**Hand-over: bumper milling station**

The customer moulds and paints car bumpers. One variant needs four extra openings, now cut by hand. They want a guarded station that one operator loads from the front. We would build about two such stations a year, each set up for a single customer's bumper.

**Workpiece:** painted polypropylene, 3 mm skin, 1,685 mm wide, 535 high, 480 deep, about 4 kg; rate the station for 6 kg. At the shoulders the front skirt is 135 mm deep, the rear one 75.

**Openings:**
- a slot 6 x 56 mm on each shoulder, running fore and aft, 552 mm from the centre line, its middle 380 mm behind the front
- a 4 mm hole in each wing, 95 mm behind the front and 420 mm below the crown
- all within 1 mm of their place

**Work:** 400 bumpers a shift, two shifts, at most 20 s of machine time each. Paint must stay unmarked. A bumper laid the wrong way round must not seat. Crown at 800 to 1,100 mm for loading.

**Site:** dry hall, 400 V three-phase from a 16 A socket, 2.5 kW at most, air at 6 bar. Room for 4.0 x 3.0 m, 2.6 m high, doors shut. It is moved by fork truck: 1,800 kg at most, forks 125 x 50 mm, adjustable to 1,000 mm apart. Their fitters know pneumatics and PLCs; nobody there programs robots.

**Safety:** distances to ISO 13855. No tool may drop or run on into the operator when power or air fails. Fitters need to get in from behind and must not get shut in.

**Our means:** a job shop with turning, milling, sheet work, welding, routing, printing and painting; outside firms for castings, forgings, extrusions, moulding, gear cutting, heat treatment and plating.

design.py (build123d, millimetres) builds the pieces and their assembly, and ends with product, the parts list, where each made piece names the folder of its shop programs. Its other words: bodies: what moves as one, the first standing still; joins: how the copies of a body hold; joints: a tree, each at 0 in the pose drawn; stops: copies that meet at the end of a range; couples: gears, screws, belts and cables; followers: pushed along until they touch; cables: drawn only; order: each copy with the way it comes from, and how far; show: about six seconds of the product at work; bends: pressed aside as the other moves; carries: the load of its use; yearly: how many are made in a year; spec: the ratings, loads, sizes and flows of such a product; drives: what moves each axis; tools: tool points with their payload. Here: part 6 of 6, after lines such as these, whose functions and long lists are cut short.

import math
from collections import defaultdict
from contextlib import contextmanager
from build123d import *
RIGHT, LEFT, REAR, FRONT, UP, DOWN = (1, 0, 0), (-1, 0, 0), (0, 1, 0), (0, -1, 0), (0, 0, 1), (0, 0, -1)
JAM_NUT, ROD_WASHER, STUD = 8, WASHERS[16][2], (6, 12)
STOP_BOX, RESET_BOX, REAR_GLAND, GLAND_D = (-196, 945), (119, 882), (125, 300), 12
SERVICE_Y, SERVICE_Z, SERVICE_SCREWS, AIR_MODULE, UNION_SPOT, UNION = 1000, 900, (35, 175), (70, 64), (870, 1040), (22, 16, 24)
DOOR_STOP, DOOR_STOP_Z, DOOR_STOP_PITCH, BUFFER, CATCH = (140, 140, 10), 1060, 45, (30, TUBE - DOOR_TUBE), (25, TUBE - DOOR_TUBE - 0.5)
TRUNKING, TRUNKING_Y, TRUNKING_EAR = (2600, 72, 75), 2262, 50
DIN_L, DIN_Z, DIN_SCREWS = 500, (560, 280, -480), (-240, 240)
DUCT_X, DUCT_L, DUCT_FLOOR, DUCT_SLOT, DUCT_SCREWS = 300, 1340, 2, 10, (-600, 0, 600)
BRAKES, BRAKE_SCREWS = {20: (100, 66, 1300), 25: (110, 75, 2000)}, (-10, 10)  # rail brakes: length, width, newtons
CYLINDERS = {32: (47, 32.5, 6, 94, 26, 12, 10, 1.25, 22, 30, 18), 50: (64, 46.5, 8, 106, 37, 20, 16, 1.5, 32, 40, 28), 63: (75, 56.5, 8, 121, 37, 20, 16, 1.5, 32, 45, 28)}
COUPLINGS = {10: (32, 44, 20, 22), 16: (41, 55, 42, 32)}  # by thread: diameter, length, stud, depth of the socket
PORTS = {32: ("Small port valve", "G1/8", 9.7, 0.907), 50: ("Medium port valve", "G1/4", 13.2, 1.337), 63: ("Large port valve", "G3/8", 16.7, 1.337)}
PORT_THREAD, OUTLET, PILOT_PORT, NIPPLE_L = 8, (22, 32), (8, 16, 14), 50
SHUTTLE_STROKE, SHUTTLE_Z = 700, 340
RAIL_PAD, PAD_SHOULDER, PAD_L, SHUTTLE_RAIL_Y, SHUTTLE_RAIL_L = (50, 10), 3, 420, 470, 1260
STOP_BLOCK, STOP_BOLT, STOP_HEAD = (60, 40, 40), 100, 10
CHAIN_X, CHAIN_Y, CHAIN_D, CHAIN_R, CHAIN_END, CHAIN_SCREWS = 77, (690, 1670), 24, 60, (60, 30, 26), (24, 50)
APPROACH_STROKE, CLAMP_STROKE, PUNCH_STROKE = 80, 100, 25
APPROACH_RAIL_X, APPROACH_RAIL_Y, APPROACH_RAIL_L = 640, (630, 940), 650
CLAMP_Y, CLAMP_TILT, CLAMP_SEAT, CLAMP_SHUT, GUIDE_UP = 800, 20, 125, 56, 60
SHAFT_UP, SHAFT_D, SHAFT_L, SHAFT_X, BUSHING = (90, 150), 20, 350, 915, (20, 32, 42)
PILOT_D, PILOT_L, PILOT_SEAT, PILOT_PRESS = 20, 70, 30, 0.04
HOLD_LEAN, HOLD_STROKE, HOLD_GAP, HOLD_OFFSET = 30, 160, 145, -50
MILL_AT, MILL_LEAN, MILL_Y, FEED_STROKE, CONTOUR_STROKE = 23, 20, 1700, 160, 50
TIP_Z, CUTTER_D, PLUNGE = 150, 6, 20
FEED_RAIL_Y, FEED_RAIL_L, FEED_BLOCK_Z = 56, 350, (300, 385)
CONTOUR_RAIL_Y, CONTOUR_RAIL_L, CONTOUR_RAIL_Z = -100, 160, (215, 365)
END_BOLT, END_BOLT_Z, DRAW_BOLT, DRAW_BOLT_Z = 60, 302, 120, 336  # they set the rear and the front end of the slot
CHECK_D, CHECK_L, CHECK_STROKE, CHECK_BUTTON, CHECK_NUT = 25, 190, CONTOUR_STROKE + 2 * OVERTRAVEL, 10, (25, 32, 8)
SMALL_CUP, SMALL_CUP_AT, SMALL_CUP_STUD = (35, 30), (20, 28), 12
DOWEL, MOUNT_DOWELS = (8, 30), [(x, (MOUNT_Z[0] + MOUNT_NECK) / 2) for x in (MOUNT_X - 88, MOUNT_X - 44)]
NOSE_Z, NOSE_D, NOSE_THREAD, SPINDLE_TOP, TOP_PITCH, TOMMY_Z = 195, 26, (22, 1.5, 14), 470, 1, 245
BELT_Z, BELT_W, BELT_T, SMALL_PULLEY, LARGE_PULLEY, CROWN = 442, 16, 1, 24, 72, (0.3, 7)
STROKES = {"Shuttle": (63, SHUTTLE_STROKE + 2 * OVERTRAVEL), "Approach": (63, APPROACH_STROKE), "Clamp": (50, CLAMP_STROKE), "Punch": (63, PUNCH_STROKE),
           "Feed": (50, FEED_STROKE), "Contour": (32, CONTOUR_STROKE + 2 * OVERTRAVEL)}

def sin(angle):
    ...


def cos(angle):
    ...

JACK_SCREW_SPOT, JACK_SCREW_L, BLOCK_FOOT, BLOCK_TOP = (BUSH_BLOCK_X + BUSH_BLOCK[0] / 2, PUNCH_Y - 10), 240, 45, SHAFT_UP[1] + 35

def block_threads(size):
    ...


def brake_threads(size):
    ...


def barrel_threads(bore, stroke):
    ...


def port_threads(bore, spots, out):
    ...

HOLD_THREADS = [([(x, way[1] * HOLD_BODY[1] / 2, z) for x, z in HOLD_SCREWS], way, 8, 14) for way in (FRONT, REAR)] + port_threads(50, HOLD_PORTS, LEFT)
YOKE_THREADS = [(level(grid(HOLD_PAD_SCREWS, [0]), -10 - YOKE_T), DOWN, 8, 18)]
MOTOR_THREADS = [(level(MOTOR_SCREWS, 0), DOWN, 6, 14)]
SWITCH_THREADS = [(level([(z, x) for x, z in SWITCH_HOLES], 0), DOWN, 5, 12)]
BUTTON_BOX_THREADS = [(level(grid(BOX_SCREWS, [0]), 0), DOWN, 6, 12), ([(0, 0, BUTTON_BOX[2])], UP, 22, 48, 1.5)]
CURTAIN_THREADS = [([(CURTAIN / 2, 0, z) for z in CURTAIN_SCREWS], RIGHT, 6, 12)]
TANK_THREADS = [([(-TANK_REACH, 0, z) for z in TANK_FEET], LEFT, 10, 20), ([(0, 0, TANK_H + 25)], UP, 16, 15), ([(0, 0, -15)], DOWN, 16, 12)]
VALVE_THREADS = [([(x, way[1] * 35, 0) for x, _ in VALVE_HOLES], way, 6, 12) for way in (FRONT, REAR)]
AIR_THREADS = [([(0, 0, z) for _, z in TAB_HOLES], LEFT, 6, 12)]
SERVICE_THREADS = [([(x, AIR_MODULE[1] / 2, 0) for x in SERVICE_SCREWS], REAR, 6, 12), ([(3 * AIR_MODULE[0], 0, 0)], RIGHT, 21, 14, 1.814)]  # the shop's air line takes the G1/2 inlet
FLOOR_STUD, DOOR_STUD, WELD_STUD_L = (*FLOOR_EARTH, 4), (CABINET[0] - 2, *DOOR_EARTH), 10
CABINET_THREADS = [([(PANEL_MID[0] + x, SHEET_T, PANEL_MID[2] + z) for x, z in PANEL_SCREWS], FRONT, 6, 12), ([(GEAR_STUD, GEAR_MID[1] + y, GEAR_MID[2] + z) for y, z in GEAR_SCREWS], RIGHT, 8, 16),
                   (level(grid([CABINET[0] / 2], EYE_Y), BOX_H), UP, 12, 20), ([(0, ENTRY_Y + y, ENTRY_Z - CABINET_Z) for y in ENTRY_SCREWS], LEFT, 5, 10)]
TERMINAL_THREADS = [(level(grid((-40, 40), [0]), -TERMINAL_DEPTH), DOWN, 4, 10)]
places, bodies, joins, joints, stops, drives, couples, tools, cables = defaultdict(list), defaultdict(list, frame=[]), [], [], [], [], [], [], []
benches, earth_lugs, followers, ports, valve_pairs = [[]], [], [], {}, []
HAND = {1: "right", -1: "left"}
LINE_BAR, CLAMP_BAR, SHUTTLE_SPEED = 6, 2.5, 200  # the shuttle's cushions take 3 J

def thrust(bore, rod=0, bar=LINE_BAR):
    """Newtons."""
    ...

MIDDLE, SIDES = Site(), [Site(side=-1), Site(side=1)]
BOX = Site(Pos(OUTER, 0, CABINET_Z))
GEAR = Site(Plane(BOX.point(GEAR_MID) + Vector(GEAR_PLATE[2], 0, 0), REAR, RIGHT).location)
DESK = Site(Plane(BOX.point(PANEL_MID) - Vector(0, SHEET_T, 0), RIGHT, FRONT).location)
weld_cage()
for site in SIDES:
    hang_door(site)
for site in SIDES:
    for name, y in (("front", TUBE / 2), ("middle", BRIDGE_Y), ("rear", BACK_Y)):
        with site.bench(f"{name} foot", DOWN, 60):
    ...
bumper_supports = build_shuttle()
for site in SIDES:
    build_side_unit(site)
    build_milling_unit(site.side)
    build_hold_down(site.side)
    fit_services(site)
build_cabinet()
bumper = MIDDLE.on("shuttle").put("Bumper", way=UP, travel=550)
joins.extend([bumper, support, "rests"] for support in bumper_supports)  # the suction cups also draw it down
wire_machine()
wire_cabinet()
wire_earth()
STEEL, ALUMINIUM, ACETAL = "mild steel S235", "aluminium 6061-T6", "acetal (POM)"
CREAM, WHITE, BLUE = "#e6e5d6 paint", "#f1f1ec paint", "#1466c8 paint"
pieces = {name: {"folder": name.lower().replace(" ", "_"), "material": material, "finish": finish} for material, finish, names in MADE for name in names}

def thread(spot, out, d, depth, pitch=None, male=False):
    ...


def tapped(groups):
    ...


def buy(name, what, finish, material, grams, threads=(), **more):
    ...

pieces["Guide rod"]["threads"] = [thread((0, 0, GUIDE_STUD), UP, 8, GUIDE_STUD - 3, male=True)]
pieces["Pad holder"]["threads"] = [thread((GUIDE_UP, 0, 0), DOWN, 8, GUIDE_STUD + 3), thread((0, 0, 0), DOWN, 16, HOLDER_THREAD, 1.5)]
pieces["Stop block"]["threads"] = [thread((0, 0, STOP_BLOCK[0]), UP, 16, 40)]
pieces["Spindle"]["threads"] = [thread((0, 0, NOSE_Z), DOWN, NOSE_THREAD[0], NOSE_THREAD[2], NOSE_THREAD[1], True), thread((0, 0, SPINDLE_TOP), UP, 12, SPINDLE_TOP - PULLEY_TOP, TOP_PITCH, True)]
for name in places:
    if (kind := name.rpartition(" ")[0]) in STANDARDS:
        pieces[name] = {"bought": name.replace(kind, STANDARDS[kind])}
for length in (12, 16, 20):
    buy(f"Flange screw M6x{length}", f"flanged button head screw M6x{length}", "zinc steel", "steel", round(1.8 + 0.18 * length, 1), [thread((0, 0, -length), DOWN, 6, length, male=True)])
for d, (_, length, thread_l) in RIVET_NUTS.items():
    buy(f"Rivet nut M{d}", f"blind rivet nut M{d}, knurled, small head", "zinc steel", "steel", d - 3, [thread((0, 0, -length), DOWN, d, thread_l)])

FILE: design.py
pieces.update({"Stop bolt": {"bought": f"ISO4017 M16x{STOP_BOLT}"}, "Jack screw": {"bought": f"ISO4017 M16x{JACK_SCREW_L}"}, "Lock nut": {"bought": "ISO4035 M16"}, "Jam nut": {"bought": "ISO4035 M16x1.5"},
               "Contour nut": {"bought": "ISO4035 M10x1.25"}, "Foot nut": {"bought": "ISO4035 M20"}, "Earth nut": {"bought": "ISO4032 M6"}, "Earth stud": {"bought": "STUD M{}x{}".format(*STUD)},
               "End bolt": {"bought": f"ISO4017 M10x{END_BOLT}"}, "Draw bolt": {"bought": f"ISO4017 M10x{DRAW_BOLT}"}, "Stop nut": {"bought": "ISO4035 M10"}, "Tension nut": {"bought": "ISO4032 M6"},
               "Gland": {"bought": f"GLAND M{GLAND_D}"}, "Dowel": {"bought": f"ISO2338 {DOWEL[0]}x{DOWEL[1]}"}})
buy("Rod nut", "self-locking nut DIN 985 M16x1.5", "zinc steel", "steel", 34, [thread((0, 0, 0), DOWN, 16, 16, 1.5)])
buy("Spindle nut", "self-locking precision shaft nut M12x1", "blackened steel", "steel", 15, [thread((0, 0, 0), DOWN, 12, 8, TOP_PITCH)])
for name in ("Inner ring", "Outer ring"):
    buy(name, "angular contact ball bearing 7004 C, sealed, matched for light preload", "steel", "steel", 22 if name == "Inner ring" else 45)
buy("Pad washer", "large washer ISO 7093 M8", "zinc steel", "steel", 6)
for name in ("Lid washer", "Deck washer"):
    buy(name, "thick washer DIN 7349 M6", "zinc steel", "steel", 4.6)
buy("Bed washer", "thick washer DIN 7349 M8", "zinc steel", "steel", 9)
buy("Mount washer", "thick washer DIN 7349 M10", "zinc steel", "steel", 13)
buy("Keeper washer", "penny washer 6.4 x 35 x 1.5", "zinc steel", "steel", 11)
buy("Pilot pin", f"hardened and ground locating pin {PILOT_D} h6 x {PILOT_L}, taper nose", "steel", "steel", 168)
buy("Pilot bush", "hardened drill bush DIN 179 A 20 x 20", "steel", "steel", 60)
buy("Stripper", "push-on punch stripper, polyurethane 70 Shore A, 8 x 14 x 21", "#c8a040 plastic", "TPU", 2.5)
buy("Lock washer", "serrated lock washer DIN 6798 M6", "zinc steel", "steel", 0.4)
buy("Earth lug", "earth ring lug M6, crimped", "tin", "copper", 3)
for name, size, length in (("Shuttle", 25, SHUTTLE_RAIL_L), ("Approach", 20, APPROACH_RAIL_L), ("Feed", 20, FEED_RAIL_L), ("Contour", 20, CONTOUR_RAIL_L)):
    buy(f"{name} guide", f"profile rail HGR{size} x {length}, hardened", "steel", "steel", round(length * (3.2 if size == 25 else 2.2)))
buy("Large block", "ball guide block HGH25CA with wipers", "blackened steel", "steel", 510, tapped(block_threads(25)))
buy("Small block", "ball guide block HGH20CA with wipers", "steel", "steel", 300, tapped(block_threads(20)))
for name, size, grams in (("Shuttle brake", 25, 1500), ("Approach brake", 20, 900)):
    buy(name, f"spring-applied rail brake for HGR{size}, {BRAKES[size][2]} N, opened by air, with quick exhaust valve", "blackened steel", "steel", grams, tapped(brake_threads(size)))
for name, (bore, stroke) in STROKES.items():
    what = f"pneumatic cylinder ISO 15552 {bore} x {stroke}, with self-adjusting cushions and two reed switches"
    _, _, _, length, stand_out, _, d, pitch, thread_l, _, _ = CYLINDERS[bore]
    buy(f"{name} barrel", what, "aluminium", "aluminium", round(bore ** 2 * 0.35 + stroke * bore * 0.06), tapped(barrel_threads(bore, stroke)))
    buy(f"{name} ram", what, "chrome", "steel", round(bore ** 2 * 0.12 + stroke * bore * 0.045), [thread((0, 0, length + stroke + stand_out + thread_l), UP, d, thread_l, pitch, True)])
for name, size, d, pitch in PORTS.values():
    buy(name, f"banjo throttle {size} with pilot check valve and manual release", "brass", "brass", round(5 * d), [thread((0, 0, -PORT_THREAD), DOWN, d, PORT_THREAD, pitch, True)])
buy("Port nipple", f"extension nipple {PORTS[50][1]} x {NIPPLE_L}", "brass", "brass", 80, tapped(port_threads(50, [(0, 0, NIPPLE_L)], UP)) + pieces[PORTS[50][0]]["threads"])
for name, d, pitch, grams in (("Coupling", 16, 1.5, 480), ("Contour coupling", 10, 1.25, 180)):
    _, length, stud, deep = COUPLINGS[d]
    buy(name, f"floating rod coupling M{d}x{pitch}", "zinc steel", "steel", grams, [thread((0, 0, 0), DOWN, d, deep, pitch), thread((0, 0, length + stud), UP, d, stud, pitch, True)])
CHECK = f"hydraulic feed check M{CHECK_D}x1.5, stroke {CHECK_STROKE}, to 3500 N, adjustable, with return spring"
buy("Check body", CHECK, "blackened steel", "steel", 520, [thread((0, 0, 0), UP, CHECK_D, CHECK_L, 1.5, True)])
buy("Check plunger", CHECK, "chrome", "steel", 60)
buy("Check nut", f"lock nut M{CHECK_D}x1.5", "blackened steel", "steel", 20, [thread((0, 0, 0), DOWN, CHECK_D, CHECK_NUT[2], 1.5)])
GUIDED = f"guided pneumatic cylinder 50 x {HOLD_STROKE} with two reed switches"
buy("Hold cylinder", GUIDED, "aluminium", "aluminium", 4900, tapped(HOLD_THREADS))
buy("Hold yoke", GUIDED, "steel", "steel", 2900, tapped(YOKE_THREADS))
buy("Ball bushing", "linear ball bushing LM20UU, sealed", "steel", "steel", 90)
buy("Guide shaft", f"hardened ground shaft 20 h6 x {SHAFT_L}", "chrome", "steel", 860)
MOTOR = "three-phase motor IEC 71 B14, 400 V 0.75 kW 6000 rpm for inverter, with fan, thermistor and spring-applied brake 4 N m, 24 V 20 W"
buy("Motor foot", MOTOR, "black paint", "aluminium", 2200, tapped(MOTOR_THREADS))
for name, finish, grams in (("Front shield", "aluminium", 350), ("Motor stator", "dark grey paint", 4200), ("Rear shield", "aluminium", 500), ("Motor cowl", "#2350b4 paint", 600), ("Motor box", WHITE, 120), ("Motor rotor", "steel", 2000)):
    buy(name, MOTOR, finish, "steel" if name in ("Motor stator", "Motor rotor") else "aluminium", grams)
buy("Motor fan", MOTOR, "black plastic", "PA6", 30)
buy("Motor brake", MOTOR, "black paint", "steel", 900)
buy("Belt", f"endless woven high-speed flat belt {BELT_W} x {BELT_T} x 290, polyester cord in rubber, 250 N at 1% stretch", "black rubber", "rubber", 4)
buy("Collet", "collet ER16, 6 mm", "steel", "steel", 20)
buy("Collet nut", "collet nut ER16 M22x1.5", "blackened steel", "steel", 45, [thread((0, 0, 12), UP, 22, 14, 1.5)])
buy("Cutter", "single-flute solid carbide cutter 6 x 60", "steel", "steel", 12)
buy("Levelling foot", "levelling foot M20, pad 140", WHITE, "steel", 1400, [thread((0, 0, 110), UP, 20, 62, male=True)])
for name in ("Post leaf", "Door leaf"):
    buy(name, "weld-on butt hinge 100 x 95", CREAM, STEEL, 210)
buy("Door switch", "coded non-contact safety door switch 24 V, two channels", "#b81e28 plastic", "PA6-GF30", 130, tapped(SWITCH_THREADS))
buy("Door keeper", "coded actuator for the door switch", "light grey plastic", "PA6-GF30", 55)
for name, what, finish, material, grams in (("Door buffer", "rubber buffer 30 x 30", "black rubber", "rubber", 35), ("Door catch", "magnetic door catch 40 N", "black plastic", "PA6", 30)):
    buy(name, f"{what}, on a stud M8", finish, material, grams, [thread((0, 0, -DOOR_STOP[2]), DOWN, 8, DOOR_STOP[2], male=True)])
LIGHT_CURTAIN = "safety light curtain 24 V, type 4, 1500 mm, resolution 30 mm, sender and receiver"
buy("Curtain bar", LIGHT_CURTAIN, "#f2a511 paint", "aluminium", 3000, tapped(CURTAIN_THREADS))
buy("Curtain lens", LIGHT_CURTAIN, "#2a1410 plastic", "acrylic", 110)
buy("Curtain cap", LIGHT_CURTAIN, "black plastic", "PA6", 30)
LAMP = "sealed fluorescent luminaire 230 V 58 W"
buy("Lamp body", LAMP, "#d5d8e0 plastic", "PC", 2000)

buy("Lamp diffuser", LAMP, "white plastic", "PC", 700)
buy("Reservoir", "air receiver 24 l, 11 bar", BLUE, "steel", 10500, tapped(TANK_THREADS))
buy("Safety valve", "safety valve M16, 10 bar", "brass", "brass", 260, [thread((0, 0, -12), DOWN, 16, 12, male=True)])
buy("Drain cock", "drain cock M16", "brass", "brass", 70, [thread((0, 0, -10), DOWN, 16, 10, male=True)])
buy("Valve terminal", "valve terminal 24 V: monitored soft-start and dump valve, pressure switch, seven 5/3 solenoid valves that exhaust in mid position, two 3/2 valves, two regulator plates, switch inputs",
    "#9a9da2 plastic", "aluminium", 2400, tapped(VALVE_THREADS))
buy("Regulator", "filter regulator G1/4 with backflow function and gauge", "#59616e plastic", "aluminium", 600, tapped(AIR_THREADS))
buy("Service unit", "air service unit G1/2: lockable shut-off and vent valve, filter regulator and fine filter", "#59616e plastic", "aluminium", 2100, tapped(SERVICE_THREADS))
buy("Bulkhead union", f"push-in bulkhead union M{UNION[0]}x1.5 for 12 mm hose", "brass", "brass", 90, [thread((0, 0, -UNION[2]), DOWN, UNION[0], UNION[2], 1.5, True)])
for name, d, high, grams in (("Union nut", UNION[0], 6, 13), ("Gland nut", GLAND_D, 4, 5)):
    buy(name, f"lock nut M{d}x1.5", "brass", "brass", grams, [thread((0, 0, 0), DOWN, d, high, 1.5)])
buy("Button box", "surface box for one 22 mm button, IP65, with two membrane grommets", "light grey plastic", "PC", 170, tapped(BUTTON_BOX_THREADS))
buy("Chain end", f"end bracket with strain relief, for a cable chain of bend radius {CHAIN_R}", "black plastic", "PA6", 10)
buy("Sensor", "photoelectric sensor 24 V", "#d5d8e0 plastic", "ABS", 60)
buy("Ejector", "vacuum ejector with vacuum switch 24 V", "black plastic", "aluminium", 180)
buy("Suction cup", "bellows suction cup 50 on a ball-joint stem M10", "black plastic", "aluminium", 150, [thread((0, 0, -18), DOWN, 10, 18, male=True)])
buy("Small cup", f"bellows suction cup {SMALL_CUP[0]} on a stem M8", "black plastic", "aluminium", 25, [thread((0, 0, -SMALL_CUP_STUD), DOWN, 8, SMALL_CUP_STUD, male=True)])
buy("Bumper", "car front bumper, painted PP moulding", "#5c6878 paint", "PP", 3600, prop=True)
ENCLOSURE = "steel enclosure 820 x 1730 x 450 with plinth and door, IP54"
buy("Enclosure", ENCLOSURE, CREAM, "steel", 85000, tapped(CABINET_THREADS))
buy("Enclosure door", ENCLOSURE, CREAM, "steel", 21000, [thread(Vector(DOOR_STUD) + Vector(LEFT) * WELD_STUD_L, LEFT, STUD[0], WELD_STUD_L, male=True)])
buy("Cable entry", "cable entry frame with fourteen grommets and strain relief", "black plastic", "PA6", 120)
buy("Trunking", "steel cable trunking {} x {} x {} with two feet".format(*TRUNKING), CREAM, "steel", 6000)
buy("Mains plug", "industrial plug 400 V 16 A, five poles", "#8c1c24 plastic", "PA6", 170)
buy("Eyebolt", "long-neck eyebolt M12", "#77777f paint", "steel", 300, [thread((0, 0, -18), DOWN, 12, 18, male=True)])
OPERATOR_TERMINAL = "operator terminal 24 V, four text lines"
buy("Terminal", OPERATOR_TERMINAL, "#a9abb2 plastic", "ABS", 400, tapped(TERMINAL_THREADS))
buy("Terminal bracket", "mounting bracket for the operator terminal", "zinc steel", "steel", 100)
buy("Terminal display", OPERATOR_TERMINAL, "#3f5a48 plastic", "glass", 15)
buy("Terminal keys", OPERATOR_TERMINAL, "#7d8492 plastic", "PET", 15)
for name, what, finish in (("White lamp", "pilot lamp", "white"), ("Amber lamp", "pilot lamp", "#e89a1c"), ("Green button", "push button", "#14825f"), ("Blue button", "push button", "#1d4f9c"), ("Red button", "push button", "#c01c24"),
                           ("Selector", "selector switch", "black"), ("Stop button", "emergency stop button, two break contacts,", "#d01c24")):
    buy(name, f"{what} 22 mm 24 V, {name.split()[0].lower()}", f"{finish} plastic", "PA6", 45, [thread((0, 0, -14), DOWN, 22, 14, 1.5, True)])
buy("Button nut", "ring nut M22x1.5", "black plastic", "PA6", 3, [thread((0, 0, 0), DOWN, 22, 8, 1.5)])
buy("Legend", "legend holder 32 x 50", "#b9bcbe plastic", "ABS", 2)
buy("Stop disc", "emergency stop disc 60", "#f0c020 plastic", "ABS", 4)
buy("DIN rail", f"DIN rail 35 x 7.5 x {DIN_L}", "zinc steel", "steel", 165)
buy("Duct", f"slotted wiring duct 60 x 80 x {DUCT_L}", "grey plastic", "PVC", 600)
buy("Inverter", "frequency inverter 400 V 1.1 kW with safe torque off and built-in brake resistor", "dark grey plastic", "PC-ABS", 1400)
for name, what, grams in (("Power supply", "power supply 230 V to 24 V 10 A", 900), ("PLC", "PLC 24 V, 16 inputs, 16 outputs", 400), ("IO module", "PLC module 24 V, 24 inputs, 16 outputs", 220),
                          ("Safety relay", "safety controller 24 V, six two-channel inputs, two instant and two delayed outputs", 300), ("DC breaker", "electronic circuit breaker 24 V, eight channels of 2 A", 180),
                          ("Isolator", "main isolator 400 V 25 A with door handle", 450), ("Breaker", "circuit breaker 400 V 6 A, three poles", 350),
                          ("Contactor", "contactor 400 V 9 A, coil 24 V", 380), ("Terminal strip", "terminal strip, 72 two-tier terminals of 5.2 mm, 144 ways with earth terminals", 900)):
    buy(name, f"{what}, with DIN rail clip", "#f0c020 plastic" if name == "Safety relay" else "light grey plastic", "PA6", grams)


def both(**moves):
    return {f"{hand} {name.replace('_', '-')}": value for hand in HAND.values() for name, value in moves.items()}


PIERCING = 940 + 130  # newtons: 4 mm through 3 mm of polypropylene at 25 MPa, and the stripper
product = {
    "name": "Bumper milling station",
    "yearly": 2,
    "pieces": pieces,
    "bodies": bodies,
    "joins": joins,
    "joints": joints,
    "stops": stops,
    "couples": couples,
    "followers": followers,
    "drives": drives,
    "tools": tools,
    # Supply: 400 V 3~ 16 A by the mains cord, 2.5 kW; 230 V from one phase for the lamp and the power supply; 24 V 10 A from that supply; air at 6 bar.
    # Isolator -> breaker 1 -> power supply; -> breaker 2 -> lamp; -> two contactors in series -> breakers 3 and 4 -> one 1.1 kW inverter each -> shielded
    #   cable 4 x 0.75 + 2 x (2 x 0.34) -> each milling motor (1.9 A, 3.8 A peak), its thermistor and its brake. Motors and lamp are earthed through their cables.
    # 24 V -> DC breaker, 2 A a channel: 1 PLC and operator terminal, 2 and 3 its modules, 4 safety relay, 5 valve terminals, 6 sensors, 7 curtain and door switches, 8 buttons
    #   and, through the inverters' relays, the motor brakes (0.83 A each), which open while a motor runs and close at standstill, on a fault or without power.
    # PLC -> inverters (run, speed), pilot lamps, and by one multicore 37 x 0.25 each the two valve terminals, whose valves drive the 13 cylinders, the three rail brakes and the
    #   ejector. Each cylinder's two reed switches and the vacuum switch come back on a lead beside its air tubes, and with the pressure switches through that
    #   multicore to the PLC.
    # Light curtain -> safety relay, two channels -> at once it takes the solenoids' supply from the cylinders' and brakes' valves, and has the inverters brake (0.0023 x 628 / 2.4 = 0.6 s);
    #   after 0.7 s it drops their safe torque off. Mains, air and vacuum stay on, so loading never switches the inverters off.
    # Both stop buttons and both door switches -> safety relay -> the same, and it also drops the dump valves and, after 0.7 s, both contactors.
    #   A door that has been opened is acknowledged at the reset button outside the rear window.
    # Air: service unit, outside the guard -> both reservoirs -> dump valves -> valve terminals -> cylinders by 8 mm tube. The clamps close at 2.5 bar through the regulators
    #   on the walls, the hold-downs through a regulator plate. A second plate feeds each clamp's valve with 4 bar, at which the clamp opens: a check valve's pilot needs
    #   half of the pressure that it holds. Hydraulic checks hold the plunge to 15 mm/s and the cut, which runs rearward, to 40 mm/s.
    # The side slides' brakes also lock them while the clamps and punches work.
    # The PLC lets the shuttle run only while the side units, the hold-downs and the feeds are all drawn back.
    "cables": cables,
    "carries": [{"on": ["Shoulder support-1", "Shoulder support-2"], "newtons": 2 * thrust(50, bar=CLAMP_BAR)}],
    "bends": [[f"Stripper-{k}", bumper] for k in (1, 2)],
    "order": benches[0],
    "show": [
        {"move": both(approach=APPROACH_STROKE), "seconds": 0.6},
        {"move": both(clamp=CLAMP_SHUT), "seconds": 0.4},
        {"move": both(punch=PUNCH_STROKE), "seconds": 0.25},
        {"move": both(punch=0), "seconds": 0.25},
        {"move": both(approach=0, clamp=0), "seconds": 0.6},
        {"move": {"shuttle": SHUTTLE_STROKE, **both(contour=CONTOUR_STROKE)}, "seconds": 3.5},
        {"move": both(hold_down=HOLD_GAP, feed=FEED_STROKE - PLUNGE, motor=720), "seconds": 1},
        {"move": both(feed=FEED_STROKE, motor=1440), "seconds": 1.4},
        {"move": both(contour=0, motor=2160), "seconds": 1.3, "steady": True},
        {"move": both(feed=0, hold_down=0, motor=2880), "seconds": 1.1},
        {"move": {"shuttle": 0}, "seconds": 3.5},
    ],
    "spec": {"grams": 1400000, "size": [3465, 2540, 2295], "volts": 400, "watts": 2500,
             "work": [{"drive": f"{hand} punch", "by": "fluid", "out": f"{hand} punch", "travel": PUNCH_STROKE, "newtons": PIERCING, "rated": thrust(63)} for hand in HAND.values()],
             "loads": [{"on": f"{piece}-{k}", "newtons": newtons, "way": list(site.way(way))} for k, site in enumerate(SIDES, 1)
                       for piece, newtons, way in (("Die button", PIERCING, LEFT), ("Punch", PIERCING, RIGHT), ("Clamp anvil", thrust(50, bar=CLAMP_BAR), (-cos(CLAMP_TILT), 0, -sin(CLAMP_TILT))), ("Cutter", 50, REAR))]},
}
